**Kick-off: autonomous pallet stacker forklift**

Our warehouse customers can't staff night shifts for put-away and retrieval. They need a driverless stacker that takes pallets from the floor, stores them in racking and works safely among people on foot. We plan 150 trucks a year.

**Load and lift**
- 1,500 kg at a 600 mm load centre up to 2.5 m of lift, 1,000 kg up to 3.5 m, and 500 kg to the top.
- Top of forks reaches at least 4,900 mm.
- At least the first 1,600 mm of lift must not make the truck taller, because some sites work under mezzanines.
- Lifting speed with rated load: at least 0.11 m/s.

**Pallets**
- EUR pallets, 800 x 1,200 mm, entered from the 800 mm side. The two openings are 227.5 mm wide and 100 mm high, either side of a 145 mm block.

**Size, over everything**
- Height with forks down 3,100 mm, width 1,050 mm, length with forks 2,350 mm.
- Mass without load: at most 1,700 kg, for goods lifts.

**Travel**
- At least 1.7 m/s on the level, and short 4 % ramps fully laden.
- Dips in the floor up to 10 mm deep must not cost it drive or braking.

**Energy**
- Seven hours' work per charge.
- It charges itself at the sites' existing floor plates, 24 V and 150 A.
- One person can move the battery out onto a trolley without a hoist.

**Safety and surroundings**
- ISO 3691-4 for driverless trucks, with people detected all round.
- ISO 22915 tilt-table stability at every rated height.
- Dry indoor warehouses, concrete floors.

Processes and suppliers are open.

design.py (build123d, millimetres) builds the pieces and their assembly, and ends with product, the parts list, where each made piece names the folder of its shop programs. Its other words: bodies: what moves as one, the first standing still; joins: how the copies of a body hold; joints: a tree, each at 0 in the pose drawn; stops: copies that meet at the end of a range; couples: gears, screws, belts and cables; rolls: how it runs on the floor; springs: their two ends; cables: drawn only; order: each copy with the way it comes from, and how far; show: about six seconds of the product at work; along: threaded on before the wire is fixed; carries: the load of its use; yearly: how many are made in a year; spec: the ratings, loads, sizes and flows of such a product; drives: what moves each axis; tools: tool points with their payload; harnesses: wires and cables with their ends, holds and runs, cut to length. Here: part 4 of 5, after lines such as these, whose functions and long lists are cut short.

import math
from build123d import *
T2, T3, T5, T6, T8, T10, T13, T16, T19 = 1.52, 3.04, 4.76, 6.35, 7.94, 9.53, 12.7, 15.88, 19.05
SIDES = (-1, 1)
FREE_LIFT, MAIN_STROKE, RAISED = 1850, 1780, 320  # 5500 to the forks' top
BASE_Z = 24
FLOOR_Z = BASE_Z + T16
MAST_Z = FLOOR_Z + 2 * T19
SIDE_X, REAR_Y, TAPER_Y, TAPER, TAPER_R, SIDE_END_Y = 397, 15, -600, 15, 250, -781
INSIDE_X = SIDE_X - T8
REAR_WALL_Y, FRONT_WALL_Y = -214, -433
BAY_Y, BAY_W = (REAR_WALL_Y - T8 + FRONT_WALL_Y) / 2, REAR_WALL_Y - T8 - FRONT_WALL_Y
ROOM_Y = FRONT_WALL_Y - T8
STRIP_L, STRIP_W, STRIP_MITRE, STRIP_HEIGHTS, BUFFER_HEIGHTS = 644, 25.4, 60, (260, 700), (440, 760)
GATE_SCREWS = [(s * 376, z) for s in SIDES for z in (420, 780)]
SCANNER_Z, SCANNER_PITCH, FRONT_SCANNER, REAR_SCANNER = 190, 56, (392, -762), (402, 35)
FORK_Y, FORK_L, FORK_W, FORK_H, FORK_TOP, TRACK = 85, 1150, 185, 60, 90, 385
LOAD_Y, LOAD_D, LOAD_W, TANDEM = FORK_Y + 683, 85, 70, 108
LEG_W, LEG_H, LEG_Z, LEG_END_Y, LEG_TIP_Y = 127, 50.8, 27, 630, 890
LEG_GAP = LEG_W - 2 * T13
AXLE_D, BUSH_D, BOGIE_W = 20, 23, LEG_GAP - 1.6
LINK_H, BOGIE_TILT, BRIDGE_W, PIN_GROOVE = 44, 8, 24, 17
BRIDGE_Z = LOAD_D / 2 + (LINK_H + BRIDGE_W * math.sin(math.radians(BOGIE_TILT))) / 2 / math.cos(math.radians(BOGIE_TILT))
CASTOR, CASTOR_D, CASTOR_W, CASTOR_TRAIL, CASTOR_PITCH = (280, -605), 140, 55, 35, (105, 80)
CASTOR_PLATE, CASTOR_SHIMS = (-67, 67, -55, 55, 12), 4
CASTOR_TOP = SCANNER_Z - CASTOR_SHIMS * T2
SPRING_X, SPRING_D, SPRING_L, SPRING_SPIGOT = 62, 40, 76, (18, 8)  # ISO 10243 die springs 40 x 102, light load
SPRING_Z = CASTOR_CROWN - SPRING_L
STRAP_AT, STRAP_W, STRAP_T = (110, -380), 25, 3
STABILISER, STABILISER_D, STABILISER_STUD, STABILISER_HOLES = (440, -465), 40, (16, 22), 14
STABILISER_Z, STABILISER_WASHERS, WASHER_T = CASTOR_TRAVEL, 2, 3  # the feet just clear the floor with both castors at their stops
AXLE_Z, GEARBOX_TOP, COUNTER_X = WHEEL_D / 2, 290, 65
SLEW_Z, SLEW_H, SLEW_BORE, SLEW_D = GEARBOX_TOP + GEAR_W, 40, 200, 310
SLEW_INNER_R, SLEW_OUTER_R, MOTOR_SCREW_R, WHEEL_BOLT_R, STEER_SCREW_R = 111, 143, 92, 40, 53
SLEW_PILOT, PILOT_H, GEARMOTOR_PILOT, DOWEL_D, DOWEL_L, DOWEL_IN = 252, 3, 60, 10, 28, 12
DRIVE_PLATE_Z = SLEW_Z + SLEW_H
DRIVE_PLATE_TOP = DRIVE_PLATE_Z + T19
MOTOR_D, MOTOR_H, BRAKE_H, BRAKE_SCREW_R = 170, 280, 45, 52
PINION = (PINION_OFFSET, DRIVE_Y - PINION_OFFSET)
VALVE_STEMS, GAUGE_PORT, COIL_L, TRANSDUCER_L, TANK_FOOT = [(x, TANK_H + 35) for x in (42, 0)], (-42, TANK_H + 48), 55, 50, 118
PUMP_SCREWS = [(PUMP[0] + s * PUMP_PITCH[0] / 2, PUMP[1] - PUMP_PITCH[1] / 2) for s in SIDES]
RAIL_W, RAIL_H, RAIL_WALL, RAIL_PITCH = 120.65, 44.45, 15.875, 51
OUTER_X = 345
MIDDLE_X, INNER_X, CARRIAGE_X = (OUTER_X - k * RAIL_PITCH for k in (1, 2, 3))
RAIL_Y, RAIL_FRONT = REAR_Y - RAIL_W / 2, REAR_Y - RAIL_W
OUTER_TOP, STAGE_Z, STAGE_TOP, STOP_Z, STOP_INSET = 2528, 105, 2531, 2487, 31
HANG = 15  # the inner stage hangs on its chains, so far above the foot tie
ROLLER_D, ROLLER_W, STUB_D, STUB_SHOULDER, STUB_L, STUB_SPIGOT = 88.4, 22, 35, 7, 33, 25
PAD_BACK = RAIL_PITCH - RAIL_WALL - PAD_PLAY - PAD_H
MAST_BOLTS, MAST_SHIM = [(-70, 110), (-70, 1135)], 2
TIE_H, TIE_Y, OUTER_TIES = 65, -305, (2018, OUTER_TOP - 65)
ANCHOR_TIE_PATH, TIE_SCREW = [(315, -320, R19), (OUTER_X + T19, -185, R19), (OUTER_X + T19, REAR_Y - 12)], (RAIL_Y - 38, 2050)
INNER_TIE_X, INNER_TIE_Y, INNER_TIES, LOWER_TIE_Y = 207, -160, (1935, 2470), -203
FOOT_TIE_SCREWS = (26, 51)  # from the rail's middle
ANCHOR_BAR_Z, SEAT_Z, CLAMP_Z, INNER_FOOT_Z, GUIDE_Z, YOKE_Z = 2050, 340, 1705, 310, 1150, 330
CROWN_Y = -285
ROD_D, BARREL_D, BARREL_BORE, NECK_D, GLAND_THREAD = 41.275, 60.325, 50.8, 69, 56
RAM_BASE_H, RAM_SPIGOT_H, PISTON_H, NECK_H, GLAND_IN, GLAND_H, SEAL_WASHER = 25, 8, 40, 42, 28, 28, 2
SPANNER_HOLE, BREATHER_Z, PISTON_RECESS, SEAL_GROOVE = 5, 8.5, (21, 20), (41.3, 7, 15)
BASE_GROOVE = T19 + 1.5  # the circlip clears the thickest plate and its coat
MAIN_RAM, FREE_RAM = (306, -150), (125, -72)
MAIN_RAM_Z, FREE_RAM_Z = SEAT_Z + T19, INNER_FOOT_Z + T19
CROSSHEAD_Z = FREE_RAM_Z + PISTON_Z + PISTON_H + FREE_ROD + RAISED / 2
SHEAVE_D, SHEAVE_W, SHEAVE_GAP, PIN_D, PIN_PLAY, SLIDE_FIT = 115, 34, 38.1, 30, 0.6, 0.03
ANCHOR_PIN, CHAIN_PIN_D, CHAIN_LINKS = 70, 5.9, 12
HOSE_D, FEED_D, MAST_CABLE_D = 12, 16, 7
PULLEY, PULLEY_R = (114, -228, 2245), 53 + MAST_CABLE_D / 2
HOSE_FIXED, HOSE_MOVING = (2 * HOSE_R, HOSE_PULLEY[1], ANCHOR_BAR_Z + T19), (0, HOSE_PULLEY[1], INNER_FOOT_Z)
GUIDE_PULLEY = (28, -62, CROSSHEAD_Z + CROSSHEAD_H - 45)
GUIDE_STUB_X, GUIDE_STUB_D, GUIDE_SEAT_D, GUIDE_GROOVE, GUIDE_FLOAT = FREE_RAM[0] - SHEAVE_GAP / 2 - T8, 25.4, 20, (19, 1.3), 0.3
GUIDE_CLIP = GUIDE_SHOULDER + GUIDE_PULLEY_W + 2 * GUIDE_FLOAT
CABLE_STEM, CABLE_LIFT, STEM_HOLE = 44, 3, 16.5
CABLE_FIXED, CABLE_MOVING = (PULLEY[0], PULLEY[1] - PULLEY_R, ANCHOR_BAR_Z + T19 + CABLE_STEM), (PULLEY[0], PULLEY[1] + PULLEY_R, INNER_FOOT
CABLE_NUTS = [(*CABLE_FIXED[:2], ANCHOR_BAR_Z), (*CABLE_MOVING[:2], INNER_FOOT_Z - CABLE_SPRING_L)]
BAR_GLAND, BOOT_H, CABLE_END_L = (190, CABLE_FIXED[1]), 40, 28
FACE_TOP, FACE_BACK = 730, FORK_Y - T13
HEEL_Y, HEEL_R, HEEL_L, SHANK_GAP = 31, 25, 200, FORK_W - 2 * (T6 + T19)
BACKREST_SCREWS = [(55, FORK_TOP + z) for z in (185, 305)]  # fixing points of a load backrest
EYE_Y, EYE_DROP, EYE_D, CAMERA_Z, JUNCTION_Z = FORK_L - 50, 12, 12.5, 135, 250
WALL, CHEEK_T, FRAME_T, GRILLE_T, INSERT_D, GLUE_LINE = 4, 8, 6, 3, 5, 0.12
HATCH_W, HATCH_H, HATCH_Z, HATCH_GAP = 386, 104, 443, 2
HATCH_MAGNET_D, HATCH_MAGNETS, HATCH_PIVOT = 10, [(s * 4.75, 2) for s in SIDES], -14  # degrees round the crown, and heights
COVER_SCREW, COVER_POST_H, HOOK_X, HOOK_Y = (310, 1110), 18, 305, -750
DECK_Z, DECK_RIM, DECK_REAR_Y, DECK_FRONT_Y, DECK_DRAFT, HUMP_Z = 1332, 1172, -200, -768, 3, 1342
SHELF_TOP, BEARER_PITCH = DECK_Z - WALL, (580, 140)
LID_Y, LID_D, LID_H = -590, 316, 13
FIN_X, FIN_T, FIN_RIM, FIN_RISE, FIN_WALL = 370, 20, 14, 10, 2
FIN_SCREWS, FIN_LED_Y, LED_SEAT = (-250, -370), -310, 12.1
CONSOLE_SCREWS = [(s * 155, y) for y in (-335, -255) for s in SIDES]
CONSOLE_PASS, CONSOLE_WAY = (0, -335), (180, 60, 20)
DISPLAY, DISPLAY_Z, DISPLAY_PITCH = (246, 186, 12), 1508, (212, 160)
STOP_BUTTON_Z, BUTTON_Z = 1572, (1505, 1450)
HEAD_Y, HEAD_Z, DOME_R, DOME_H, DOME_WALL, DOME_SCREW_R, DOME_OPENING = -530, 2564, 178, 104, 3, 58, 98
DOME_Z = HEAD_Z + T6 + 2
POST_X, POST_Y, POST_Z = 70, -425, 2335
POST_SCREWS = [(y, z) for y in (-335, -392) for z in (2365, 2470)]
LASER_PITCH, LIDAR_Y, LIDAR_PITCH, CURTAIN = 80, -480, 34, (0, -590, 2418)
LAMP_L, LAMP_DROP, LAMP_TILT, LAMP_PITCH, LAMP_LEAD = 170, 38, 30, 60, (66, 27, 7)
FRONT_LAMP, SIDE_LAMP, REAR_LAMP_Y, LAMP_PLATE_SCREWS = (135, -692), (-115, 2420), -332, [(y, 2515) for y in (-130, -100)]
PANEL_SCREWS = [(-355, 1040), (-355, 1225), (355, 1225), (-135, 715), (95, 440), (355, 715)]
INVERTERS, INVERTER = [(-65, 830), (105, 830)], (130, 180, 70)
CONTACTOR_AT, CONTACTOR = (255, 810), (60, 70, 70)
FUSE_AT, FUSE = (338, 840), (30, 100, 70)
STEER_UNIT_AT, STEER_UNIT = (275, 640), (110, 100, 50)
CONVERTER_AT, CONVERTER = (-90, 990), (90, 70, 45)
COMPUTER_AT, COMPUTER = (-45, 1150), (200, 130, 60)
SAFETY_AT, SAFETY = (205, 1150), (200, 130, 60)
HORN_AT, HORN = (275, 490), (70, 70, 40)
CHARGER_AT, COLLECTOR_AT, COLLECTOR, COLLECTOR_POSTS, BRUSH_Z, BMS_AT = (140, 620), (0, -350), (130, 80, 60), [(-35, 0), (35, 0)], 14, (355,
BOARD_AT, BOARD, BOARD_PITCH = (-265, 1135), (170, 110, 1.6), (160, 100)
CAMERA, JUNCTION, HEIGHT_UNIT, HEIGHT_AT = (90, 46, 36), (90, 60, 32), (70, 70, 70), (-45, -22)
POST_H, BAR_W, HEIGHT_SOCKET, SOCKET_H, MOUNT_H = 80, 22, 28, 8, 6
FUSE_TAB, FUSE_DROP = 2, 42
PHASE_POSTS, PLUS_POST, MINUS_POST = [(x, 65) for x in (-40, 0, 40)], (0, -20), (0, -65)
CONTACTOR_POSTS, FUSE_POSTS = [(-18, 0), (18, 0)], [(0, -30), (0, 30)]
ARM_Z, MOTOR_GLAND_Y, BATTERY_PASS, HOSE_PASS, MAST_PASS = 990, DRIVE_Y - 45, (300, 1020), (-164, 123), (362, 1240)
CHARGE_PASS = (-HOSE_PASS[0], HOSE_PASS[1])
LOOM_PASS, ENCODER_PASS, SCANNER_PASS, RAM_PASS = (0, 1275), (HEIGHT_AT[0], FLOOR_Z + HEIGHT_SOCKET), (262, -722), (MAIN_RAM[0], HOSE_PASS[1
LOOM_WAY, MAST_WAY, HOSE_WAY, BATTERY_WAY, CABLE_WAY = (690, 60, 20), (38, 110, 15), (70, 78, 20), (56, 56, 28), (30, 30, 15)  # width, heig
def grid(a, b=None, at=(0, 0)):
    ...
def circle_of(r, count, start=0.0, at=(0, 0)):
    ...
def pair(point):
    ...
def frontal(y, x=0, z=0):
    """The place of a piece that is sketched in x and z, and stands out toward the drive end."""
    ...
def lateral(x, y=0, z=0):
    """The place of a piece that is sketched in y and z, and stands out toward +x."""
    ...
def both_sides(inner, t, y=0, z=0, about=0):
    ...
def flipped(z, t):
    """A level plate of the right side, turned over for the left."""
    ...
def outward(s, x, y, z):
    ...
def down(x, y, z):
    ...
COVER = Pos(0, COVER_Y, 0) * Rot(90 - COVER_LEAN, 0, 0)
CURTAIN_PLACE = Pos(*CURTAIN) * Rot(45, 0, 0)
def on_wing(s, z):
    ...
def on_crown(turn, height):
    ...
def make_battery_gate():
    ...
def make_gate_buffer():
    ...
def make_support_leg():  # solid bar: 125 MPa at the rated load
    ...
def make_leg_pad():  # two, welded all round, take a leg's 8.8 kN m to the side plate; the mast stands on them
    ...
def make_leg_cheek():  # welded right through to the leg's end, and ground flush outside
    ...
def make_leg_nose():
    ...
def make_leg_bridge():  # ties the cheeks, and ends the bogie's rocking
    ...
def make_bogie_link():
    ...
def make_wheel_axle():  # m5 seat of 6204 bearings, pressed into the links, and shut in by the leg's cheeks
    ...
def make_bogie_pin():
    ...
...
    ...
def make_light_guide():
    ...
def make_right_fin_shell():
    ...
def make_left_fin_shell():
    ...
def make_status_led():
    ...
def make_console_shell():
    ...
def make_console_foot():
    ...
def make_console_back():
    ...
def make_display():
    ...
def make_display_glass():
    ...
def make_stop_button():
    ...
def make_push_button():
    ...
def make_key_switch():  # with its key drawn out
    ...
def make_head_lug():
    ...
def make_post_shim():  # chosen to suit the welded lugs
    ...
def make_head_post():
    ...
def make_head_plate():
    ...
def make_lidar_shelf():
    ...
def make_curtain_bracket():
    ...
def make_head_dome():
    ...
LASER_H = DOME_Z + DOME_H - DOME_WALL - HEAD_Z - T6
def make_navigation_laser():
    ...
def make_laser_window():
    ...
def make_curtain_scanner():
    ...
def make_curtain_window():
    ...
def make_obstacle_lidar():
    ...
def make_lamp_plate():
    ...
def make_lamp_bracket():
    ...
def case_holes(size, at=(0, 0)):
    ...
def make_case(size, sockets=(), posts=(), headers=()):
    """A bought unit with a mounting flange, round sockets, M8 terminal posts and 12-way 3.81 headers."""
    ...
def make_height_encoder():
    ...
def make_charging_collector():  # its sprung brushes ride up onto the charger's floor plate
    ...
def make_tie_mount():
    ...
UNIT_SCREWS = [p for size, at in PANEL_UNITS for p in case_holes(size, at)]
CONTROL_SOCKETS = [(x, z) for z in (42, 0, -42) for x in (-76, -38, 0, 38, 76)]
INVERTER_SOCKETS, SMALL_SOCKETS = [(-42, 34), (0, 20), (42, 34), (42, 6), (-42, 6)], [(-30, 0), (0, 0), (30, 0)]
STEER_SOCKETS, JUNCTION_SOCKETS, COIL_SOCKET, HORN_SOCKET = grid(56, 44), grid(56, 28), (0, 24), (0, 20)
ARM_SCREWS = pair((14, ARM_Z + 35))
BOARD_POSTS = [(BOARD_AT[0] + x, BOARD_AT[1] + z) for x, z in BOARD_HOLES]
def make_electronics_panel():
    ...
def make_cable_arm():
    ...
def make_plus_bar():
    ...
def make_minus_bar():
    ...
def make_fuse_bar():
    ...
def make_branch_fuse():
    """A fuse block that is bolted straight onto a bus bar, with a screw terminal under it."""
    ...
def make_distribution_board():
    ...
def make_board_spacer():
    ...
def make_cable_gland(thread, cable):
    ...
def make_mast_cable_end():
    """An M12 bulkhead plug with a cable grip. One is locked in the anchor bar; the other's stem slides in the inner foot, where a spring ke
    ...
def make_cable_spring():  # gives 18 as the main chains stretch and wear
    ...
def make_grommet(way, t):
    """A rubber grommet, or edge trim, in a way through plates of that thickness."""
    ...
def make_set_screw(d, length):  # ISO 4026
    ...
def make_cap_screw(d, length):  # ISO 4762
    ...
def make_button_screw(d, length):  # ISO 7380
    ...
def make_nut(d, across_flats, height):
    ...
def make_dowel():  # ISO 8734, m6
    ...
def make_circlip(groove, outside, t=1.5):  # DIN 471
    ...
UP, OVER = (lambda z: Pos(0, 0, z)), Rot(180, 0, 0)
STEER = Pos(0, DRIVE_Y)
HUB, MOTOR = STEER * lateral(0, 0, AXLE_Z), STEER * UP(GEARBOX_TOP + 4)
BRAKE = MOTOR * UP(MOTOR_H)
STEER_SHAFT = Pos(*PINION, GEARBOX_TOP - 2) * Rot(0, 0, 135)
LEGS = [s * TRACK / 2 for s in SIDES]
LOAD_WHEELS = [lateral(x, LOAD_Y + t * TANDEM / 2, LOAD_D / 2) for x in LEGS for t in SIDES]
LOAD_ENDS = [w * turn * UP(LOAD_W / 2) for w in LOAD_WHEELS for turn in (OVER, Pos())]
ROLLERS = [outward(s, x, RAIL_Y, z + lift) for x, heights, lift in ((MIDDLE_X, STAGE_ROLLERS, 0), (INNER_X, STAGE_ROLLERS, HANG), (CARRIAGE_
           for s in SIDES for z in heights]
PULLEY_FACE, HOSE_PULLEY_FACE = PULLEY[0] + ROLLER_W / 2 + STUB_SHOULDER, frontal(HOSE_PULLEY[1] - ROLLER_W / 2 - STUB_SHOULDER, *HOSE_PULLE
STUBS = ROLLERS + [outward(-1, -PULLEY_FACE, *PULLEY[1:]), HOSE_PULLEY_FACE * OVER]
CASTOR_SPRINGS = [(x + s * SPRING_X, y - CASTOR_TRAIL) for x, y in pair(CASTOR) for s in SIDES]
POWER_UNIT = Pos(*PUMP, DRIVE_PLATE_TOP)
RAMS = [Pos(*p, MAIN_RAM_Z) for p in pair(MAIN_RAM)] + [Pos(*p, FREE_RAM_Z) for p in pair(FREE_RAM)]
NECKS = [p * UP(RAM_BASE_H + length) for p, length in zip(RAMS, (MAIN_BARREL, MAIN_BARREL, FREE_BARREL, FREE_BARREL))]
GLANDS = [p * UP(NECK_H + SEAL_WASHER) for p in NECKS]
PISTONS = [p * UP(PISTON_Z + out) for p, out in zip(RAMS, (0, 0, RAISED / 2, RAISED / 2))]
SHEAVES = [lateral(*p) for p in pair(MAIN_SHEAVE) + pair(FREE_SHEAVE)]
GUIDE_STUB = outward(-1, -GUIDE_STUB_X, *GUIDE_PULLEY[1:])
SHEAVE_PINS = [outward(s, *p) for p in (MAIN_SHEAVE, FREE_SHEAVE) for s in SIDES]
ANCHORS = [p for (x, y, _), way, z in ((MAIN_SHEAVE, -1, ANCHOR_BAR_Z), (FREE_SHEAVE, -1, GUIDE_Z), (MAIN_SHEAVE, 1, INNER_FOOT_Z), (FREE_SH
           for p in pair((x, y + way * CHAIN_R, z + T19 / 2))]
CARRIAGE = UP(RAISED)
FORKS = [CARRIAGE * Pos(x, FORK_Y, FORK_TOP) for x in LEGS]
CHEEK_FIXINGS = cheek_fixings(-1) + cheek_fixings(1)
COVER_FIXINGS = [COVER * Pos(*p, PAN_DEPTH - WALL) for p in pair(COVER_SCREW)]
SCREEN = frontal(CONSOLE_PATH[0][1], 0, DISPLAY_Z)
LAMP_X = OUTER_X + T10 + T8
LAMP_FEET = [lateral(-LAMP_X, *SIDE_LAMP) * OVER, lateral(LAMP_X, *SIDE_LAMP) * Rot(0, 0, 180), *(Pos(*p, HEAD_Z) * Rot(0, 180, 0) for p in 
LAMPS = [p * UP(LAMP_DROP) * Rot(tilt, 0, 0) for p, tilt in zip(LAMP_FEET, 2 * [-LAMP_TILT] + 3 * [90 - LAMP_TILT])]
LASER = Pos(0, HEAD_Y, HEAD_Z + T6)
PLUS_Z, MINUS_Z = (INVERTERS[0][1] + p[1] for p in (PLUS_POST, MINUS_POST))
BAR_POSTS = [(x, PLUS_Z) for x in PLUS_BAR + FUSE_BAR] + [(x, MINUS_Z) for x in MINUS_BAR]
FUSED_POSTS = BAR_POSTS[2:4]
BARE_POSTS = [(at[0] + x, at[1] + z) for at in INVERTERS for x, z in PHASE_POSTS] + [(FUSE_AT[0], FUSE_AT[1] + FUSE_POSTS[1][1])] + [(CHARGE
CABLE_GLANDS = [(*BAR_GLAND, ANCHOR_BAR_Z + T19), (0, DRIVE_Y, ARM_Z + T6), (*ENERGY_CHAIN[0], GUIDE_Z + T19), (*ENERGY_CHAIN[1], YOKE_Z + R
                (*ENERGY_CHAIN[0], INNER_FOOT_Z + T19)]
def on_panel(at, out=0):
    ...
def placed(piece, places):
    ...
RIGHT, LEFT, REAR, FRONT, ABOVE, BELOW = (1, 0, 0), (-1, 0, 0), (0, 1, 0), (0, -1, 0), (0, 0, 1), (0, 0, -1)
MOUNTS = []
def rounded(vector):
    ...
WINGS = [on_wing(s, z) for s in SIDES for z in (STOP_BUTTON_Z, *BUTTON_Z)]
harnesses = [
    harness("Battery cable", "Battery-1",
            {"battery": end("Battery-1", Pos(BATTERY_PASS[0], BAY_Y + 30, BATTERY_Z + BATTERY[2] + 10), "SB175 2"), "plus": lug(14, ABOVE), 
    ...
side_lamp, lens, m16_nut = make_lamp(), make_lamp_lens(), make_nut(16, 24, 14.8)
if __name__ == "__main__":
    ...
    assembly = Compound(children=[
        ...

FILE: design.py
        *placed(make_battery_gate(), [Pos(0, BAY_Y) * Rot(0, 0, turn) for turn in (180, 0)]),  # Battery gate
        *placed(make_gate_buffer(), [outward(-s, T3 + 1 - SIDE_X, BAY_Y, z) * Rot(0, 0, 90) for s in SIDES for z in BUFFER_HEIGHTS]),  # Gate buffer
        *placed(make_cap_screw(6, 12), [place for p in GATE_SCREWS for place in (frontal(ROOM_Y, *p), frontal(REAR_WALL_Y, *p) * OVER)]),  # Gate screw

        *placed(make_support_leg(), [frontal(LEG_END_Y, x, LEG_Z + LEG_H / 2) for x in LEGS]),  # Support leg
        *placed(make_leg_pad(), flipped(FLOOR_Z, T19) + flipped(FLOOR_Z + T19, T19)),  # Leg pad
        *placed(make_leg_cheek(), [p for x in LEGS for p in both_sides(LEG_GAP / 2, T13, about=x)]),  # Leg cheek
        *placed(make_leg_nose(), [frontal(LEG_TIP_Y - 4, x) for x in LEGS]),  # Leg nose
        *placed(make_leg_bridge(), [Pos(x, LOAD_Y, BRIDGE_Z) for x in LEGS]),  # Leg bridge
        *placed(make_bogie_pin(), [lateral(x, LOAD_Y, LOAD_D / 2) for x in LEGS]),  # Bogie pin
        *placed(make_set_screw(6, 12), [down(x + s * (LEG_W - T13) / 2, LOAD_Y, (LOAD_D - PIN_GROOVE) / 2 - 12) for x in LEGS for s in SIDES]),  # Bogie set screw
        *placed(make_bogie_link(), [p for x in LEGS for p in both_sides(BOGIE_W / 2 - T10, T10, LOAD_Y, LOAD_D / 2, x)]),  # Bogie link
        *placed(make_ring(AXLE_D + 0.05, BUSH_D + 0.06, T10), [p for x in LEGS for p in both_sides(BOGIE_W / 2 - T10, T10, LOAD_Y, LOAD_D / 2, x)]),  # Bogie bush
        *placed(make_wheel_axle(), LOAD_WHEELS),  # Wheel axle
        *placed(make_load_wheel(), LOAD_WHEELS),  # Load wheel
        *placed(make_wheel_spacer(), LOAD_ENDS),  # Wheel spacer
        *placed(make_ring(20, 28.6, 14), [p * UP(-14) for p in LOAD_ENDS]),  # Wheel bearing inner ring
        *placed(make_ring(28.64, 47, 14), [p * UP(-14) for p in LOAD_ENDS]),  # Wheel bearing outer ring
        *placed(make_castor_shim(), [Pos(*p, CASTOR_TOP + k * T2) for p in pair(CASTOR) for k in range(CASTOR_SHIMS)]),  # Castor shim
        *placed(make_castor_plate(), [Pos(*p) for p in pair(CASTOR)]),  # Castor plate
        *placed(make_castor_fork(), [Pos(*p) for p in pair(CASTOR)]),  # Castor fork
        *placed(make_castor_arm(), [Pos(*p) for p in pair(CASTOR)]),  # Castor arm
        *placed(make_ring(SPRING_D / 2, SPRING_D, SPRING_L), [Pos(*p, SPRING_Z) for p in CASTOR_SPRINGS]),  # Castor spring
        *placed(make_castor_wheel(), [lateral(x, y - CASTOR_TRAIL, CASTOR_D / 2) for x, y in pair(CASTOR)]),  # Castor wheel
        *placed(make_cap_screw(10, 30), [Pos(*p, SCANNER_Z + T13) for at in pair(CASTOR) for p in grid(*CASTOR_PITCH, at)]),  # Castor screw
        *placed(make_ring(17, 30, WASHER_T), [Pos(*p, BASE_Z - (k + 1) * WASHER_T) for p in pair(STABILISER) for k in range(STABILISER_WASHERS)]),  # Stabiliser washer
        *placed(make_stabiliser_foot(), [Pos(*p, STABILISER_Z) for p in pair(STABILISER)]),  # Stabiliser foot
        *placed(make_stabiliser_ear(), flipped(BASE_Z, T16)),  # Stabiliser ear
        Pos(*STRAP_AT) * make_earthing_strap(),  # Earthing strap-1
        down(*STRAP_AT, BASE_Z - STRAP_T) * make_button_screw(6, 12),  # Strap screw-1

        STEER * make_gearbox_housing(),  # Gearbox housing-1
        HUB * make_wheel_shaft(),  # Gearbox output shaft-1
        STEER * Pos(COUNTER_X, 0) * make_countershaft(),  # Gearbox countershaft-1
        STEER * make_input_pinion(),  # Gearbox input pinion-1
        *placed(make_ring(40, 68, 19), [HUB * UP(z) for z in (11, 31)]),  # Output bearing
        *placed(make_ring(15, 35, 11), [STEER * Pos(COUNTER_X, 0, z) for z in (200, 241)]),  # Countershaft bearing
        HUB * UP(3) * make_ring(40, 62, 8),  # Output lip seal-1
        HUB * make_drive_wheel(),  # Drive wheel-1
        *placed(make_cap_screw(12, 25), [HUB * down(*p, -27) for p in circle_of(WHEEL_BOLT_R, 5)]),  # Wheel screw
        MOTOR * make_traction_stator(),  # Traction motor stator-1
        MOTOR * make_traction_rotor(),  # Traction motor rotor-1
        *placed(make_ring(25, 52, 15), [MOTOR * UP(z) for z in (7, MOTOR_H - 20)]),  # Rotor bearing
        *placed(make_cap_screw(6, 20), [MOTOR * Pos(*p, 10) for p in circle_of(MOTOR_SCREW_R, 4, 45)]),  # Motor screw
        BRAKE * make_brake_body(),  # Brake body-1
        BRAKE * make_brake_disc(),  # Brake disc-1
        *placed(make_cap_screw(6, 55), [BRAKE * Pos(*p, BRAKE_H) for p in circle_of(BRAKE_SCREW_R, 3, 90)]),  # Brake screw
        BRAKE * UP(BRAKE_H) * make_traction_encoder(),  # Traction encoder-1
        *placed(make_cap_screw(4, 12), [BRAKE * Pos(*p, BRAKE_H + 4) for p in pair((35, 0))]),  # Encoder screw
        STEER * UP(GEARBOX_TOP) * make_ring_gear(),  # Ring gear-1
        STEER * UP(SLEW_Z) * make_slewing_inner_ring(),  # Slewing bearing inner ring-1
        STEER * UP(SLEW_Z) * make_slewing_outer_ring(),  # Slewing bearing outer ring-1
        *placed(make_cap_screw(10, 80), [STEER * Pos(*p, DRIVE_PLATE_Z - 5) for p in circle_of(SLEW_INNER_R, 6, 30)]),  # Ring gear screw
        *placed(make_cap_screw(10, 40), [STEER * Pos(*p, DRIVE_PLATE_TOP) for p in circle_of(SLEW_OUTER_R, 8, 22.5)]),  # Slewing screw
        *placed(make_dowel(), [STEER * Pos(*p, DRIVE_PLATE_Z - DOWEL_IN) for p in circle_of(SLEW_OUTER_R, 2, 45)]),  # Slewing dowel
        Pos(*PINION, DRIVE_PLATE_TOP) * make_steering_motor(),  # Steering gearmotor-1
        STEER_SHAFT * make_steering_shaft(),  # Steering gearmotor shaft-1
        STEER_SHAFT * make_steering_pinion(),  # Steering pinion-1
        STEER_SHAFT * UP(-3) * make_ring(8.4, 30, 3),  # Pinion washer-1
        STEER_SHAFT * down(0, 0, -3) * make_cap_screw(8, 16),  # Pinion screw-1
        *placed(make_cap_screw(8, 25), [Pos(*p, DRIVE_PLATE_TOP + 10) for p in circle_of(STEER_SCREW_R, 4, 0, PINION)]),  # Gearmotor screw
        POWER_UNIT * make_pump_unit(),  # Hydraulic power unit-1
        POWER_UNIT * frontal(-65, *VALVE_STEMS[0]) * make_ring(16, 38, COIL_L),  # Lowering solenoid-1
        POWER_UNIT * frontal(-65, *VALVE_STEMS[1]) * make_ring(16, 38, COIL_L),  # Holding solenoid-1
        POWER_UNIT * frontal(-65, *GAUGE_PORT) * make_pressure_transducer(),  # Pressure transducer-1
        *placed(make_cap_screw(8, 25), [Pos(*p, DRIVE_PLATE_TOP + 6) for p in PUMP_SCREWS]),  # Power unit screw

        *placed(make_outer_rail(), [Pos(s * OUTER_X, RAIL_Y, MAST_Z) * Rot(0, 0, s * 90) for s in SIDES]),  # Outer rail
        *placed(make_stage_rail(), [Pos(s * x, RAIL_Y, STAGE_Z + up) * Rot(0, 0, s * 90) for x, up in ((MIDDLE_X, 0), (INNER_X, HANG)) for s in SIDES]),  # Stage rail
        *placed(make_cap_screw(12, 40), [Pos(s * (x - STOP_INSET), REAR_Y, STOP_Z + up) * Rot(-90, 0, 0) for x, up in ((OUTER_X, 0), (MIDDLE_X, 0), (INNER_X, HANG)) for s in SIDES]),  # Stop screw
        *placed(make_mast_boss(), [outward(s, OUTER_X, *p) for s in SIDES for p in MAST_BOLTS]),  # Mast boss
        *placed(make_ring(17, 40, MAST_SHIM), [outward(s, INSIDE_X - MAST_SHIM, *p) for s in SIDES for p in MAST_BOLTS]),  # Mast shim
        *placed(make_button_screw(16, 35), [outward(s, SIDE_X, *p) for s in SIDES for p in MAST_BOLTS]),  # Mast screw
        UP(OUTER_TIES[1]) * make_outer_tie(),  # Outer tie-1
        UP(OUTER_TIES[0]) * make_anchor_tie(),  # Anchor tie-1
        *placed(make_button_screw(10, 30), [outward(s, OUTER_X + T19, *TIE_SCREW) for s in SIDES]),  # Tie screw
        UP(ANCHOR_BAR_Z) * make_anchor_bar(),  # Anchor bar-1
        *placed(make_ram_seat(), flipped(SEAT_Z, T19)),  # Ram seat
        *placed(make_seat_gusset(), both_sides(OUTER_X - T13, T13, z=SEAT_Z)),  # Seat gusset
        *placed(make_ram_collar(), flipped(CLAMP_Z, T19)),  # Ram collar
        *placed(make_collar_strap(), both_sides(OUTER_X, T6, z=CLAMP_Z + 10)),  # Collar strap
        frontal(LOWER_TIE_Y, 0, SEAT_Z) * make_lower_tie(),  # Lower tie-1
        UP(STAGE_TOP) * make_mast_crown(),  # Mast crown-1
        frontal(CROWN_Y + T8 + 1, 0, STAGE_TOP) * make_crown_web(),  # Crown web-1
        *placed(make_sheave_hanger(), [p * UP(z) for p in SHEAVES[:2] for z in (-SHEAVE_GAP / 2 - T8, SHEAVE_GAP / 2)]),  # Sheave hanger
        lateral(PULLEY_FACE, *PULLEY[1:]) * make_pulley_hanger(),  # Pulley hanger-1
        HOSE_PULLEY_FACE * make_hose_pulley_hanger(),  # Hose pulley hanger-1
        UP(STAGE_Z - T13) * make_foot_tie(),  # Foot tie-1
        *placed(make_cap_screw(8, 25), [down(*p, STAGE_Z - T13) for y in FOOT_TIE_SCREWS for p in pair((MIDDLE_X - RAIL_WALL / 2, RAIL_Y - y))]),  # Foot tie screw
        *placed(make_inner_tie(), [UP(z) for z in INNER_TIES]),  # Inner tie
        UP(INNER_FOOT_Z) * make_inner_foot(),  # Inner foot-1
        frontal(RAIL_FRONT, 0, FREE_RAM_Z) * make_foot_web(),  # Foot web-1
        UP(GUIDE_Z) * make_ram_guide(),  # Ram guide-1
        frontal(RAIL_FRONT, 0, GUIDE_Z) * make_guide_web(),  # Guide web-1
        *placed(make_roller_stub(), STUBS),  # Roller stub
        *placed(make_circlip(STUB_D - 2, 43), [p * UP(STUB_SHOULDER + ROLLER_W + 0.05) for p in STUBS]),  # Stub circlip
        *placed(make_thrust_pad(), [p * UP(PAD_BACK) for p in ROLLERS]),  # Thrust pad
        *placed(make_set_screw(12, 25), [p * UP(PAD_BACK - 25) * OVER for p in ROLLERS]),  # Pad screw
        *placed(make_roller_race(), [p * UP(STUB_SHOULDER) for p in ROLLERS]),  # Mast roller inner ring
        *placed(make_roller_tyre(), [p * UP(STUB_SHOULDER) for p in ROLLERS]),  # Mast roller outer ring
        STUBS[-2] * UP(STUB_SHOULDER) * make_cable_pulley(),  # Cable pulley-1
        STUBS[-1] * UP(STUB_SHOULDER) * make_hose_pulley(),  # Hose pulley-1
        *placed(make_chain_sheave(), SHEAVES),  # Chain sheave
        *placed(make_sheave_pin(), SHEAVE_PINS),  # Sheave pin
        *placed(make_circlip(PIN_D - 1.4, 38), [p * UP(SHEAVE_GAP / 2 + T8 + PIN_PLAY + 0.05) for p in SHEAVE_PINS]),  # Pin circlip
        *placed(make_ring(30, 40.4, 16), [p * UP(z) for p in SHEAVES for z in (-SHEAVE_W / 2, 1)]),  # Sheave bearing inner ring
        *placed(make_ring(40.44, 62, 16), [p * UP(z) for p in SHEAVES for z in (-SHEAVE_W / 2, 1)]),  # Sheave bearing outer ring
        *placed(make_ring(30.1, 42, 1.8), [p * UP(z) for p in SHEAVES for z in (-SHEAVE_W / 2 - 1.9, SHEAVE_W / 2 + 0.1, -0.9)]),  # Sheave shim
        *placed(make_chain_anchor(), [Pos(*p) for p in ANCHORS]),  # Chain anchor
        *placed(m16_nut, [Pos(*p) * turn * UP(T19 / 2) for turn in (Pos(), OVER) for p in ANCHORS]),  # Anchor nut
        *placed(make_chain_end(), [Pos(*p) * UP(ANCHOR_PIN - 6) for p in ANCHORS[:4]]),  # Leaf chain end
        *placed(make_ram_base(), RAMS),  # Cylinder base
        *placed(make_circlip(PIN_D - 1.4, 38), [p * UP(-BASE_GROOVE - 1.55) for p in RAMS]),  # Base circlip
        *placed(make_union(12), [p * down(0, 0, -26) for p in RAMS]),  # Burst valve
        *placed(make_main_barrel(), [p * UP(RAM_BASE_H) for p in RAMS[:2]]),  # Main cylinder barrel
        *placed(make_free_lift_barrel(), [p * UP(RAM_BASE_H) for p in RAMS[2:]]),  # Free-lift cylinder barrel
        *placed(make_ram_neck(), NECKS),  # Cylinder neck
        *placed(make_ring(56.5, 68, SEAL_WASHER), [p * UP(NECK_H) for p in NECKS]),  # Bonded washer
        *placed(make_ram_gland(), GLANDS),  # Cylinder gland
        *placed(make_breather(), [p * frontal(-NECK_D / 2, 0, BREATHER_Z) for p in NECKS]),  # Breather
        *placed(make_ring(SEAL_GROOVE[0] - 0.6, BARREL_BORE + 0.7, 7.4), [p * UP(SEAL_GROOVE[1] + 0.3) for p in PISTONS]),  # Piston seal
        *placed(make_wear_ring(), PISTONS),  # Wear ring
        *placed(make_ring(ROD_D - 0.6, 48.4, 4.3), [p * UP(19.2) for p in GLANDS]),  # Rod wiper
        *placed(make_guide_piston(), PISTONS),  # Guide piston
        *placed(make_ring(12.7, 19, 1.5), [p * down(0, 0, PISTON_RECESS[1]) for p in PISTONS]),  # Piston washer
        *placed(make_cap_screw(12, 40), [p * down(0, 0, PISTON_RECESS[1] - 1.5) for p in PISTONS]),  # Piston screw
        *placed(make_main_rod(), [p * UP(PISTON_H) for p in PISTONS[:2]]),  # Main cylinder rod
        *placed(make_free_lift_rod(), [p * UP(PISTON_H) for p in PISTONS[2:]]),  # Free-lift cylinder rod
        *placed(make_cap_screw(12, 40), [Pos(*p, z + T19) for at, z in ((MAIN_RAM, STAGE_TOP), (FREE_RAM, CROSSHEAD_Z)) for p in pair(at)]),  # Rod screw
        *placed(make_crosshead_block(), [Pos(*p, CROSSHEAD_Z) for p in pair(FREE_RAM)]),  # Crosshead block
        *placed(make_crosshead_cheek(), [p * UP(z) for p in SHEAVES[2:] for z in (-SHEAVE_GAP / 2 - T8, SHEAVE_GAP / 2)]),  # Crosshead cheek
        Pos(*HOSE_FIXED) * make_union(30),  # Bulkhead union-1
        down(*HOSE_MOVING) * make_hose_tee(),  # Hose tee-1
        *placed(make_mast_cable_end(), [Pos(*CABLE_FIXED), Pos(*CABLE_MOVING)]),  # Mast cable end
        Pos(*CABLE_NUTS[1]) * make_cable_spring(),  # Mast cable spring-1
        *placed(make_nut(16, 24, 8), [down(*p) for p in CABLE_NUTS]),  # Mast cable nut
        GUIDE_STUB * make_guide_pulley_stub(),  # Guide pulley stub-1
        lateral(*GUIDE_PULLEY) * make_guide_pulley(),  # Guide pulley-1
        GUIDE_STUB * UP(GUIDE_CLIP + 0.05) * make_circlip(GUIDE_GROOVE[0], 26, 1.2),  # Guide pulley circlip-1
        make_energy_chain(),  # Energy chain-1
        *placed(make_cap_screw(5, 12), [Pos(*p, z + 4) for k, z in enumerate(CARRIER_FEET) for p in carrier_screws(k)]),  # Energy chain screw

        CARRIAGE * frontal(FORK_Y) * make_carriage_plate(),  # Carriage plate-1
        *placed(make_carriage_cheek(), both_sides(CARRIAGE_X - T19, T19, z=RAISED)),  # Carriage cheek

        *placed(make_outer_shank(), both_sides((TRACK + SHANK_GAP) / 2, T19, z=RAISED)),  # Outer shank
        *placed(make_inner_shank(), both_sides((TRACK - SHANK_GAP) / 2 - T19, T19, z=RAISED)),  # Inner shank
        *placed(make_button_screw(8, 16), [CARRIAGE * outward(s, (TRACK + SHANK_GAP) / 2 + T19, *p) for s in SIDES for p in BACKREST_SCREWS]),  # Backrest screw
        CARRIAGE * UP(YOKE_Z) * make_carriage_yoke(),  # Carriage yoke-1
        *placed(make_fork(), FORKS),  # Fork
        *placed(make_fork_nose(), FORKS),  # Fork nose
        *placed(make_photocell_lug(), [f * frontal(EYE_Y, 0, -T6) for f in FORKS]),  # Photocell lug
        *placed(make_photocell(), [f * frontal(EYE_Y - T6, 0, -T6 - EYE_DROP) for f in FORKS]),  # Fork photocell
        CARRIAGE * frontal(FACE_BACK, 0, CAMERA_Z) * make_case(CAMERA, SMALL_SOCKETS[:1]),  # Pallet camera-1
        CARRIAGE * frontal(FACE_BACK, 0, JUNCTION_Z) * make_case(JUNCTION, JUNCTION_SOCKETS),  # Carriage junction box-1
        *placed(make_cap_screw(5, 12), [CARRIAGE * frontal(FACE_BACK - 6, *p) for p in case_holes(CAMERA, (0, CAMERA_Z)) + case_holes(JUNCTION, (0, JUNCTION_Z))]),  # Carriage screw
        Pos(*HEIGHT_AT, FLOOR_Z) * make_height_encoder(),  # Height encoder-1
        *placed(make_cap_screw(5, 12), [Pos(*p, FLOOR_Z + 6) for p in case_holes(HEIGHT_UNIT, HEIGHT_AT)]),  # Height encoder screw
        Pos(*COLLECTOR_AT, FLOOR_Z) * make_charging_collector(),  # Charging collector-1
        *placed(make_cap_screw(5, 12), [Pos(*p, FLOOR_Z + 6) for p in case_holes(COLLECTOR, COLLECTOR_AT)]),  # Collector screw
        *placed(make_cap_screw(8, 16), [Pos(*COLLECTOR_AT) * Pos(*p, FLOOR_Z + POST_H) for p in COLLECTOR_POSTS]),  # Collector terminal screw

        COVER * make_front_cover(),  # Front cover-1
        COVER * make_hatch(),  # Hatch-1
        COVER * make_hatch_frame(),  # Hatch frame-1
        COVER * make_hatch_grille(),  # Hatch grille-1
        *placed(make_ring(4.2, HATCH_MAGNET_D, 3), [COVER * on_crown(turn, HATCH_Z + z) * UP(-3.03) for turn, z in HATCH_MAGNETS]),  # Hatch magnet
        *placed(make_cover_hook(), [Pos(s * HOOK_X, 0) for s in SIDES]),  # Cover hook
        *placed(make_cover_post(), [p * UP(-COVER_POST_H) for p in COVER_FIXINGS]),  # Cover post
        *placed(make_ring(6.2, 8, WALL), COVER_FIXINGS),  # Cover sleeve
        *placed(make_cover_screw(), [p * UP(WALL) for p in COVER_FIXINGS]),  # Cover screw
        make_left_cheek(),  # Left cheek cover-1
        make_right_cheek(),  # Right cheek cover-1
        *placed(make_ring(4, INSERT_D, 5), [p * UP(-5) for p in CHEEK_FIXINGS]),  # Cheek insert
        *placed(make_cap_screw(4, 12), [p * UP(T8) for p in CHEEK_FIXINGS]),  # Cheek screw
        make_deck(),  # Deck cover-1
        Pos(0, LID_Y, HUMP_Z + GLUE_LINE) * make_antenna_lid(),  # Antenna lid-1
        Pos(0, LID_Y, SHELF_TOP) * make_antenna(),  # Antenna-1
        down(0, LID_Y, SHELF_TOP - T6) * make_nut(16, 24, 8),  # Antenna nut-1
        *placed(make_light_guide(), both_sides(FIN_X - FIN_T / 2, FIN_T, z=DECK_Z)),  # Status light guide
        *placed(make_left_fin_shell(), [lateral(s * FIN_X - FIN_T / 2 - GLUE_LINE, 0, DECK_Z + GLUE_LINE) * Rot(0, 180, 0) for s in SIDES]),  # Left fin shell
        *placed(make_right_fin_shell(), [lateral(s * FIN_X + FIN_T / 2 + GLUE_LINE, 0, DECK_Z + GLUE_LINE) for s in SIDES]),  # Right fin shell
        *placed(make_status_led(), [Pos(s * FIN_X, FIN_LED_Y, DECK_Z) for s in SIDES]),  # Status LED
        *placed(make_cap_screw(5, 25), [down(s * FIN_X, y, SHELF_TOP - T6) for s in SIDES for y in FIN_SCREWS]),  # Fin screw
        make_console_shell(),  # Console shell-1
        make_console_foot(),  # Console foot-1
        make_console_back(),  # Console back-1
        *placed(make_ring(6.2, 8, WALL), [Pos(*p, SHELF_TOP) for p in CONSOLE_SCREWS]),  # Console sleeve
        *placed(make_cap_screw(6, 16), [Pos(*p, DECK_Z + T3 * (1 + k // 2)) for k, p in enumerate(CONSOLE_SCREWS)]),  # Console screw
        SCREEN * make_display(),  # Display-1
        SCREEN * make_display_glass(),  # Display glass-1
        *placed(make_cap_screw(4, 10), [SCREEN * down(*p, -T3) for p in grid(*DISPLAY_PITCH)]),  # Display screw
        *placed(make_stop_button(), [on_wing(s, STOP_BUTTON_Z) for s in SIDES]),  # Emergency stop button
        *placed(make_push_button(), [WINGS[k] for k in (1, 4, 5)]),  # Push button
        WINGS[2] * make_key_switch(),  # Key switch-1
        *placed(make_ring(22, 29, 5), [on_wing(s, z) * down(0, 0, -T3) for s in SIDES for z in (STOP_BUTTON_Z, *BUTTON_Z)]),  # Button nut

        *placed(make_head_lug(), both_sides(POST_X - T5 - T2 - T10, T10)),  # Head lug
        *placed(make_post_shim(), both_sides(POST_X - T5 - T2, T2)),  # Post shim
        make_head_post(),  # Head post-1
        *placed(make_cap_screw(8, 16), [outward(s, POST_X, *p) for s in SIDES for p in POST_SCREWS]),  # Post screw
        UP(HEAD_Z) * make_head_plate(),  # Head plate-1
        UP(POST_Z - T5) * make_lidar_shelf(),  # Head shelf-1
        make_curtain_bracket(),  # Curtain bracket-1
        Pos(0, HEAD_Y, DOME_Z) * make_head_dome(),  # Head dome-1
        *placed(make_button_screw(4, 10), [Pos(*p, DOME_Z + DOME_H) for p in circle_of(DOME_SCREW_R, 4, 45, (0, HEAD_Y))]),  # Dome screw
        LASER * make_navigation_laser(),  # Navigation laser-1
        LASER * UP(LASER_H) * make_laser_window(),  # Navigation laser window-1
        *placed(make_cap_screw(5, 16), [LASER * down(*p, -T6) for p in grid(LASER_PITCH)]),  # Laser screw
        CURTAIN_PLACE * make_curtain_scanner(),  # Curtain scanner-1
        CURTAIN_PLACE * make_curtain_window(),  # Curtain scanner window-1
        *placed(make_cap_screw(5, 12), [CURTAIN_PLACE * down(*p, -T5) for p in grid(SCANNER_PITCH)]),  # Curtain screw
        Pos(0, LIDAR_Y, POST_Z) * make_obstacle_lidar(),  # Obstacle camera-1
        *placed(make_cap_screw(4, 12), [down(*p, POST_Z - T5) for p in grid(LIDAR_PITCH, at=(0, LIDAR_Y))]),  # Obstacle camera screw
        *placed(make_lamp_plate(), both_sides(LAMP_X - T8, T8)),  # Lamp plate
        *placed(make_button_screw(8, 16), [outward(s, LAMP_X, *p) for s in SIDES for p in LAMP_PLATE_SCREWS]),  # Lamp plate screw
        *placed(make_lamp_bracket(), LAMP_FEET),  # Lamp bracket
        *placed(make_button_screw(6, 10), [p * Pos(s * LAMP_PITCH / 2, 0, T3) for p in LAMP_FEET for s in SIDES]),  # Bracket screw
        *placed(side_lamp, LAMPS[:3]),  # Line projector
        *placed(lens, LAMPS[:3]),  # Red lens
        *placed(side_lamp, LAMPS[3:]),  # Blue spot lamp
        *placed(lens, LAMPS[3:]),  # Blue lens
        *placed(make_button_screw(6, 12), [p * outward(s, LAMP_L / 2 + T3, 0, 0) for p in LAMPS for s in SIDES]),  # Lamp screw

        frontal(ROOM_Y) * make_electronics_panel(),  # Electronics panel-1
        *placed(make_cap_screw(6, 14), [on_panel(p) for p in PANEL_SCREWS]),  # Panel screw
        *placed(make_case(INVERTER, INVERTER_SOCKETS, PHASE_POSTS + [PLUS_POST, MINUS_POST]), [on_panel(p) for p in INVERTERS]),  # Inverter
        on_panel(CONTACTOR_AT) * make_case(CONTACTOR, [COIL_SOCKET], CONTACTOR_POSTS),  # Main contactor-1
        on_panel(CHARGER_AT) * make_case(CONTACTOR, [COIL_SOCKET], CONTACTOR_POSTS),  # Charge contactor-1
        on_panel(FUSE_AT) * make_case(FUSE, posts=FUSE_POSTS),  # Main fuse-1
        on_panel(STEER_UNIT_AT) * make_case(STEER_UNIT, STEER_SOCKETS),  # Steering controller-1
        on_panel(CONVERTER_AT) * make_case(CONVERTER, SMALL_SOCKETS),  # DC-DC converter-1
        on_panel(COMPUTER_AT) * make_case(COMPUTER, CONTROL_SOCKETS),  # Vehicle computer-1
        on_panel(SAFETY_AT) * make_case(SAFETY, CONTROL_SOCKETS[1:], headers=CONTROL_SOCKETS[:1]),  # Safety controller-1
        on_panel(HORN_AT) * make_case(HORN, [HORN_SOCKET]),  # Horn-1
        *placed(make_cap_screw(5, 12), [on_panel(p, 6) for p in UNIT_SCREWS] + [on_panel(p, T6) for p in ARM_SCREWS]),  # Unit screw
        make_cable_arm(),  # Cable arm-1
        on_panel((0, PLUS_Z), POST_H) * make_plus_bar(),  # Plus bus bar-1
        on_panel((0, MINUS_Z), POST_H) * make_minus_bar(),  # Minus bus bar-1
        on_panel((0, PLUS_Z), POST_H) * make_fuse_bar(),  # Fuse bus bar-1
        on_panel(FUSED_POSTS[0], POST_H + T3) * make_branch_fuse(),  # Steering fuse-1
        on_panel(FUSED_POSTS[1], POST_H + T3) * make_branch_fuse(),  # Converter fuse-1
        *placed(make_cap_screw(8, 16), [on_panel(p, POST_H + T3 + FUSE_TAB * (p in FUSED_POSTS)) for p in BAR_POSTS] + [on_panel(p, POST_H) for p in BARE_POSTS]),  # Terminal screw
        *placed(make_board_spacer(), [on_panel(p) for p in BOARD_POSTS]),  # Board spacer
        on_panel(BOARD_AT, 10) * make_distribution_board(),  # Distribution board-1
        *placed(make_cap_screw(3, 6), [on_panel(p, 10 + BOARD[2]) for p in BOARD_POSTS]),  # Board screw
        *placed(make_cable_gland(16, MAST_CABLE_D), [Pos(*p) for p in CABLE_GLANDS]),  # Cable gland
        Pos(0, MOTOR_GLAND_Y, ARM_Z + T6) * make_cable_gland(32, 22),  # Motor cable gland-1
        frontal(FRONT_WALL_Y, *BATTERY_PASS) * make_grommet(BATTERY_WAY, T8 + T6),  # Battery grommet-1
        frontal(REAR_WALL_Y, *ENCODER_PASS) * make_grommet(CABLE_WAY, T8),  # Bulkhead grommet-1
        *placed(make_grommet(CABLE_WAY, T19), [Pos(*p, DRIVE_PLATE_Z) for p in pair(SCANNER_PASS)]),  # Plate grommet
        frontal(FRONT_WALL_Y, *LOOM_PASS) * make_grommet(LOOM_WAY, T8),  # Loom grommet-1
        *placed(make_grommet(MAST_WAY, T8), [frontal(REAR_WALL_Y, *p) for p in pair(MAST_PASS)]),  # Mast grommet
        *placed(make_grommet(HOSE_WAY, T8), [frontal(FRONT_WALL_Y, *p) for p in (HOSE_PASS, CHARGE_PASS)] + [frontal(REAR_WALL_Y, *p) for p in pair(RAM_PASS)]),  # Hose grommet
        Pos(*CONSOLE_PASS, SHELF_TOP - T6) * make_grommet(CONSOLE_WAY, T6 + WALL + T3),  # Console grommet-1
        *placed(make_tie_mount(), [place for _, place in MOUNTS]),  # Tie mount
    ])


# ---------------------------------------------------------------- the product

S235, S355, C45 = "mild steel S235", "structural steel S355", "steel C45"
BLACK, WHITE, DARK, ZINC = "#1b1b1d paint", "#f2f2f4 plastic", "#222326 plastic", "zinc steel"


def made(material, finish, names):
    return {name: {"folder": name.lower().replace(" ", "_").replace("-", "_"), "material": material, "finish": finish} for name in names.split(", ")}


def unit(name, grams, finish="steel", material="steel", threads=()):
    return {"bought": name, "grams": grams, "finish": finish, "material": material, **({"threads": list(threads)} if threads else {})}


def thread(d, points, z0, z1, male=False, pitch=None):
    pitch = pitch or {3: 0.5, 4: 0.7, 5: 0.8, 6: 1, 8: 1.25, 10: 1.5, 12: 1.75, 16: 2}[d]
    return [{"male": male, "d": d, "pitch": pitch, "from": [*p, z0], "to": [*p, z1]} for p in points]


def n(name, first=1, last=None):
    """Copies of a piece: n("Pin", 3) is Pin-1 to Pin-3, and n("Pin", 2, 3) is Pin-2 and Pin-3."""
    return [f"{name}-{k}" for k in (range(first, last + 1) if last else range(1, first + 1))]


def one(names):
    return [name if name[-1].isdigit() else name + "-1" for name in names.split(", ")]


def joined(kind, many, few):
    """Each of the many, to its share of the few."""
    return [[a, few[k * len(few) // len(many)], kind] for k, a in enumerate(many)]


def put(copies, way, travel):
    return {"put": one(copies) if isinstance(copies, str) else copies, "from": list(way), "travel": travel}


def sideways(copies, travel, way=1):
    """The first half of the copies from the left and the rest from the right; from the middle, if way is -1."""
    half = len(copies) // 2
    return [put(copies[:half], (-way, 0, 0), travel), put(copies[half:], (way, 0, 0), travel)]


def axially(copies, places, travel, way=1):
    return [put([copy], Plane(place).z_dir * way, travel) for copy, place in zip(copies, places)]


def group(name, first, *steps):
    return {"group": name, "steps": [{"put": one(first) if isinstance(first, str) else first}, *steps]}


def hinge(name, on, at, axis, **more):
    return {"name": name, "type": "hinge", "on": on, "moves": name, "at": list(at), "axis": list(axis), **more}


def lift(name, on, moves, at, low, high):
    return {"name": name, "type": "slide", "on": on, "moves": moves, "at": list(at), "axis": [0, 0, 1], "range": [low, high]}


def reeved(d, finish, start, wheel, r, end, aside=0, across=REAR):
    """A chain or hose from one body, up over a wheel that a second carries, and down to a third."""
    hub, u, up = Vector(wheel[1]) + (aside, 0, 0), Vector(across), Vector(ABOVE)
    arc = [[wheel[0], rounded(hub + (up * math.sin(a) - u * math.cos(a)) * r), rounded(u * math.sin(a) + up * math.cos(a))] for a in (k * math.pi / 4 for k in range(5))]
    return {"d": d, "finish": finish, "through": [[start[0], [*arc[0][1][:2], start[1]], [0, 0, 1]], *arc, [end[0], [*arc[-1][1][:2], end[1]], [0, 0, -1]]]}


AXIS = [(0, 0)]
GEARBOX = "helical-bevel wheel gearbox (reducer) 20:1, 450 N m, in oil, with 32008 taper roller bearings"
TRACTION_MOTOR = "AC traction motor 24 V 2.2 kW 3300 rpm with 6205 bearings and thermistor"
PARK_BRAKE = "spring-applied brake 24 V 30 W 20 N m"
SLEWING_RING = "four-point slewing ring bearing 200 x 310 x 40, sealed"
GEARMOTOR = "brushless servo motor 24 V 400 W with planetary gearbox 40:1 and absolute encoder, 45 N m"
SWIVEL_CASTOR = "sprung swivel castor 140 x 55, polyurethane, 600 kg, 12 mm travel, two die springs of 43 N/mm, 102 mm free"  # soft enough to leave the drive wheel its grip all through the travel
BED_ROLLER = "steel conveyor roller 30 x 150 with ball bearings, 1 kN"
MAST_ROLLER = "mast roller bearing 35 x 88.4 x 22, sealed"  # sold in steps of 0.25, and picked to suit the rail, whose track is left bare
LEAF_CHAIN = "leaf chain BL546 with M16 anchor bolts"
TOUCH_DISPLAY = "10.4 in touch display 24 V 10 W"
NAVIGATION = "360 degree navigation laser scanner 24 V 10 W"
CURTAIN_UNIT = "obstacle laser scanner 24 V 4 W"
RED_LAMP, BLUE_LAMP = "red LED line projector 24 V 9 W", "blue LED spot lamp 24 V 9 W"
LAMP_THREADS = [{"male": False, "d": 6, "pitch": 1, "from": [s * LAMP_L / 2, 0, 0], "to": [s * (LAMP_L / 2 - 10), 0, 0]} for s in SIDES]
SCREWS = {  # thread lock on those in metal; a nylon patch beside ABS and acrylic; terminal screws dry, to their torque
    "ISO4762 M3x6": "Board screw", "ISO4762 M4x10": "Display screw", "ISO4762 M4x12": "Encoder screw, Cheek screw, Obstacle camera screw",
    "ISO4762 M5x12": "Carriage screw, Collector screw, Height encoder screw, Curtain screw, Unit screw, Energy chain screw",
    "ISO4762 M5x16": "Laser screw", "ISO4762 M5x20": "Scanner screw", "ISO4762 M5x25": "Fin screw", "ISO4026 M6x12": "Bogie set screw",
    "ISO4762 M6x12": "Gate screw", "ISO4762 M6x14": "Panel screw, Shelf screw", "ISO4762 M6x16": "Console screw", "ISO4762 M6x20": "Motor screw", "ISO4762 M6x55": "Brake screw",
    "ISO4762 M8x16": "Pinion screw, Post screw, Terminal screw, Collector terminal screw", "ISO4762 M8x25": "Gearmotor screw, Power unit screw, Foot tie screw",
    "ISO4762 M10x30": "Castor screw", "ISO4762 M10x40": "Slewing screw", "ISO4762 M10x80": "Ring gear screw",
    "ISO4762 M12x25": "Wheel screw", "ISO4762 M12x40": "Stop screw, Piston screw, Rod screw",
    "ISO7380 M4x10": "Dome screw", "ISO7380 M6x10": "Bracket screw", "ISO7380 M6x12": "Hood screw, Lamp screw, Strap screw",
    "ISO7380 M8x12": "Keeper screw", "ISO7380 M8x16": "Lamp plate screw, Backrest screw", "ISO7380 M10x20": "Bumper screw", "ISO7380 M10x30": "Tie screw",
    "ISO7089 M16": "Stabiliser washer", "ISO4032 M16": "Anchor nut", "ISO4035 M16": "Antenna nut", "ISO4035 M16x1.5": "Mast cable nut", "BEARING 6204": "Wheel bearing inner ring, Wheel bearing outer ring"}

pieces = {
    **made(S355, BLACK, "Base plate, Rear bulkhead, Front bulkhead, Battery floor, Drive plate, Castor shelf, Shelf web, Steering stop, Scanner shelf, Shelf bearer, Bumper strut, Support leg, Leg cheek, Leg nose, Leg bridge, "
                        "Leg pad, Stabiliser ear, Tank hook, Bumper stop, Outer tie, Anchor tie, Bogie link, Outer rail, Stage rail, Mast boss, Anchor bar, Ram seat, Seat gusset, Ram collar, Collar strap, Lower tie, Mast crown, Crown web, Sheave hanger, "
                        "Pulley hanger, Hose pulley hanger, Inner foot, Foot web, Ram guide, Guide web, Roller stub, Guide pulley stub, Cylinder base, Main cylinder barrel, Free-lift cylinder barrel, Cylinder neck, "
                        "Crosshead block, Crosshead cheek, Carriage plate, Carriage cheek, Carriage yoke, Outer shank, Inner shank, Fork, Fork nose, Photocell lug, Head lug, Lamp plate"),
    **made(S235, BLACK, "Left side plate, Right side plate, Top shelf, Hood pillar, Left scanner hood, Right scanner hood, Hood lid, Left bumper, Right bumper, Bumper middle, Bumper top, "
                        "Bed rail, Guide strip, Battery keeper, Foot tie, Inner tie, Console shell, Console foot, Console back, Head post, Head plate, Head shelf, Curtain bracket, Lamp bracket"),
    **made(S235, "#70737f paint", "Battery gate"),
    **made(S235, "#f2f2f4 paint", "Hatch"),
    **made(S235, ZINC, "Cover hook, Post shim, Castor shim, Cable arm, Wheel spacer"),
    **made("stainless steel 304", "steel", "Mast cable spring"),
    **made(C45, "blackened steel", "Bogie pin, Wheel axle, Chain sheave, Sheave pin"),
    **made(C45, ZINC, "Stabiliser foot"),
    **made("alloy steel 42CrMo4", "steel", "Ring gear, Steering pinion"),
    **made("hardened shaft steel", "chrome", "Main cylinder rod, Free-lift cylinder rod"),
    **made("cast iron", "blackened steel", "Cylinder gland, Guide piston"),
    **made("acetal (POM)", DARK, "Hose pulley, Cable pulley, Guide pulley"),
    **made("phosphor bronze", "bronze", "Thrust pad"),
    **made("ABS", WHITE, "Front cover, Left cheek cover, Right cheek cover"),
    **made("ABS", DARK, "Hatch frame, Hatch grille, Deck cover, Antenna lid, Left fin shell, Right fin shell"),
    **made("ABS", "#3c3f45 plastic", "Head dome"),
    **made("acrylic", "#2fe6a0 plastic", "Status light guide"),
    **made("aluminium 5052-H32", "aluminium", "Electronics panel"),
    **made("copper", "copper", "Plus bus bar, Minus bus bar, Fuse bus bar"),
    **made("FR4", "green", "Distribution board"),
    **{name: {"bought": size} for size, names in SCREWS.items() for name in names.split(", ")},
    "Battery": unit("lithium-ion traction battery 24 V 370 Ah with BMS, protection, thermistors, fuse and CAN port", 135000, BLACK),
    "Bed roller": unit(BED_ROLLER, 260, ZINC),
    "Bed roller axle": unit(BED_ROLLER, 105, ZINC),
    "Gate buffer": unit("self-adhesive rubber pad 100 x 40 x 3", 14, "black rubber", "rubber EPDM"),
    "Charging collector": unit("two-pole floor charging collector 200 A", 1400, DARK, "PA6", thread(8, COLLECTOR_POSTS, POST_H, POST_H - 18)),
    "Safety scanner": unit("safety laser scanner 270 degrees 24 V 6 W", 900, "#101012 plastic", "aluminium", thread(5, grid(SCANNER_PITCH), 0, 10)),
    "Bogie bush": unit("wrapped bronze bush 20 x 23", 8, "bronze", "bronze"),
    "Load wheel": unit("load wheel 85 x 70, polyurethane on steel", 1100, "#d9c3a0 plastic"),
    "Castor plate": unit(SWIVEL_CASTOR, 1800, ZINC, threads=thread(10, grid(*CASTOR_PITCH), CASTOR_TOP, CASTOR_TOP - 12)),
    "Castor fork": unit(SWIVEL_CASTOR, 2100, ZINC),
    "Castor arm": unit(SWIVEL_CASTOR, 750, ZINC),
    "Castor spring": unit(SWIVEL_CASTOR, 290, "blackened steel", "spring steel"),
    "Castor wheel": unit(SWIVEL_CASTOR, 2600, "#4a4036 plastic"),
    "Earthing strap": unit("antistatic strap of conductive rubber 25 x 3, under 1 MOhm, with a steel eyelet", 10, "black rubber", "rubber NBR"),
    "Gearbox housing": unit(GEARBOX, 19000, "dark grey paint", "cast iron", thread(10, circle_of(SLEW_INNER_R, 6, 30), GEARBOX_TOP, GEARBOX_TOP - 24)
                            + thread(6, circle_of(MOTOR_SCREW_R, 4, 45), GEARBOX_TOP + 4, GEARBOX_TOP - 9)),
    "Gearbox output shaft": unit(GEARBOX, 4700, threads=thread(12, circle_of(WHEEL_BOLT_R, 5), -15, 0)),
    "Gearbox countershaft": unit(GEARBOX, 1500),
    "Gearbox input pinion": unit(GEARBOX, 75),
    "Output bearing": unit(GEARBOX, 270),
    "Countershaft bearing": unit(GEARBOX, 45),
    "Output lip seal": unit(GEARBOX, 20, "black rubber", "rubber NBR"),
    "Drive wheel": unit("drive wheel 230 x 75, polyurethane on iron", 8000, "#b9894a plastic", "cast iron"),
    "Traction motor stator": unit(TRACTION_MOTOR, 16000, "aluminium", "aluminium", thread(6, circle_of(BRAKE_SCREW_R, 3, 90), MOTOR_H, MOTOR_H - 14)),
    "Traction motor rotor": unit(TRACTION_MOTOR, 9000),
    "Rotor bearing": unit(TRACTION_MOTOR, 130),
    "Brake body": unit(PARK_BRAKE, 3000, ZINC, threads=thread(4, pair((35, 0)), BRAKE_H, BRAKE_H - 10)),
    "Brake disc": unit(PARK_BRAKE, 250),
    "Traction encoder": unit("hollow-shaft safety encoder, two channels, 1024 lines", 250, DARK, "aluminium"),
    "Slewing bearing inner ring": unit(SLEWING_RING, 5000),
    "Slewing bearing outer ring": unit(SLEWING_RING, 6500, threads=thread(10, circle_of(SLEW_OUTER_R, 8, 22.5), SLEW_H, 5)),
    "Steering gearmotor": unit(GEARMOTOR, 5200, BLACK, "aluminium"),
    "Steering gearmotor shaft": unit(GEARMOTOR, 500, threads=thread(8, AXIS, 0.5, 20)),
    "Pinion washer": unit("shaft end washer 8.4 x 30 x 3", 15, ZINC),
    "Slewing dowel": unit("dowel pin ISO 8734 10 m6 x 28", 17),
    "Hydraulic power unit": unit("hydraulic power unit 24 V 3.2 kW: AC motor, gear pump 16 l/min at 120 bar, 15 l tank, filter, check, relief, proportional lowering and load-holding poppet valves", 38000, "grey paint",
                                 threads=[{"male": True, "d": 16, "pitch": 1, "from": [x, -50 - COIL_L, z], "to": [x, -65 - COIL_L, z]} for x, z in VALVE_STEMS]
                                 + [{"male": False, "d": 14, "pitch": 1.5, "from": [GAUGE_PORT[0], -65, GAUGE_PORT[1]], "to": [GAUGE_PORT[0], -51, GAUGE_PORT[1]]}]),
    "Lowering solenoid": unit("proportional solenoid coil 24 V 18 W with its cap nut", 300, DARK, threads=thread(16, AXIS, COIL_L - 15, COIL_L, pitch=1)),
    "Holding solenoid": unit("solenoid valve coil 24 V 18 W with its cap nut", 300, DARK, threads=thread(16, AXIS, COIL_L - 15, COIL_L, pitch=1)),
    "Pressure transducer": unit("pressure transducer 250 bar, two channels of 4-20 mA, PL d, M14 x 1.5", 110, threads=thread(14, AXIS, 0, -11, True, 1.5)),
    "Stub circlip": unit("circlip DIN 471 35 x 1.5", 4, "blackened steel", "spring steel"),
    "Guide pulley circlip": unit("circlip DIN 471 20 x 1.2", 1.3, "blackened steel", "spring steel"),
    **dict.fromkeys(("Pin circlip", "Base circlip"), unit("circlip DIN 471 30 x 1.5", 3, "blackened steel", "spring steel")),
    "Mast roller inner ring": unit(MAST_ROLLER, 150),
    "Mast roller outer ring": unit(MAST_ROLLER, 680),
    "Sheave bearing inner ring": unit("ball bearing 6206-2RS 30 x 62 x 16", 60),
    "Sheave bearing outer ring": unit("ball bearing 6206-2RS 30 x 62 x 16", 140),
    "Sheave shim": unit("shim washer DIN 988 30 x 42 x 1.8", 9),
    "Chain anchor": unit(LEAF_CHAIN, 260, "blackened steel", threads=thread(16, AXIS, 45, -45, True)),
    "Leaf chain end": unit(LEAF_CHAIN, 310, "blackened steel"),
    "Energy chain": unit("energy chain 26 x 22 inside, bend radius 70, with locking end brackets", 750, DARK, "PA6"),
    "Burst valve": unit("hose-burst valve fitting M16 x 1.5, 250 bar", 45, ZINC, threads=thread(16, AXIS, 0, -12, True, 1.5)),
    "Bulkhead union": unit("bulkhead hose fitting M16 x 1.5, 250 bar", 65, ZINC, threads=thread(16, AXIS, 0, -30, True, 1.5)),
    "Hose tee": unit("bulkhead tee fitting M16 x 1.5, 250 bar", 220, ZINC, threads=thread(16, AXIS, 0, -30, True, 1.5)),
    "Mast cable end": unit("mast cable for pulleys, data and power, 7 across, 2.2 m, with M12 bulkhead plugs", 140, "nickel", "brass", thread(16, AXIS, 5 - CABLE_STEM, -CABLE_STEM - CABLE_END_L, True, 1.5)),
    "Bonded washer": unit("bonded seal washer M56, steel with an NBR lip", 15, ZINC),
    "Piston washer": unit("bonded seal washer M12, steel with an NBR lip", 2, ZINC),
    "Mast screw": unit("button head screw ISO 7380 M16 x 35, 10.9, with thread lock", 75, "blackened steel", threads=thread(16, AXIS, 0, -35, True)),
    "Mast shim": unit("pack of shim washers DIN 988 17 x 40, 0 to 4 thick as the weldments ask", 16),
    "Pad screw": unit("self-locking set screw ISO 4026 M12 x 25, with a nylon patch", 18, "blackened steel", threads=thread(12, AXIS, 0, -25, True)),
    "Bumper nut": unit("weld nut DIN 929 M10", 10, BLACK, threads=thread(10, AXIS, 0, 8)),
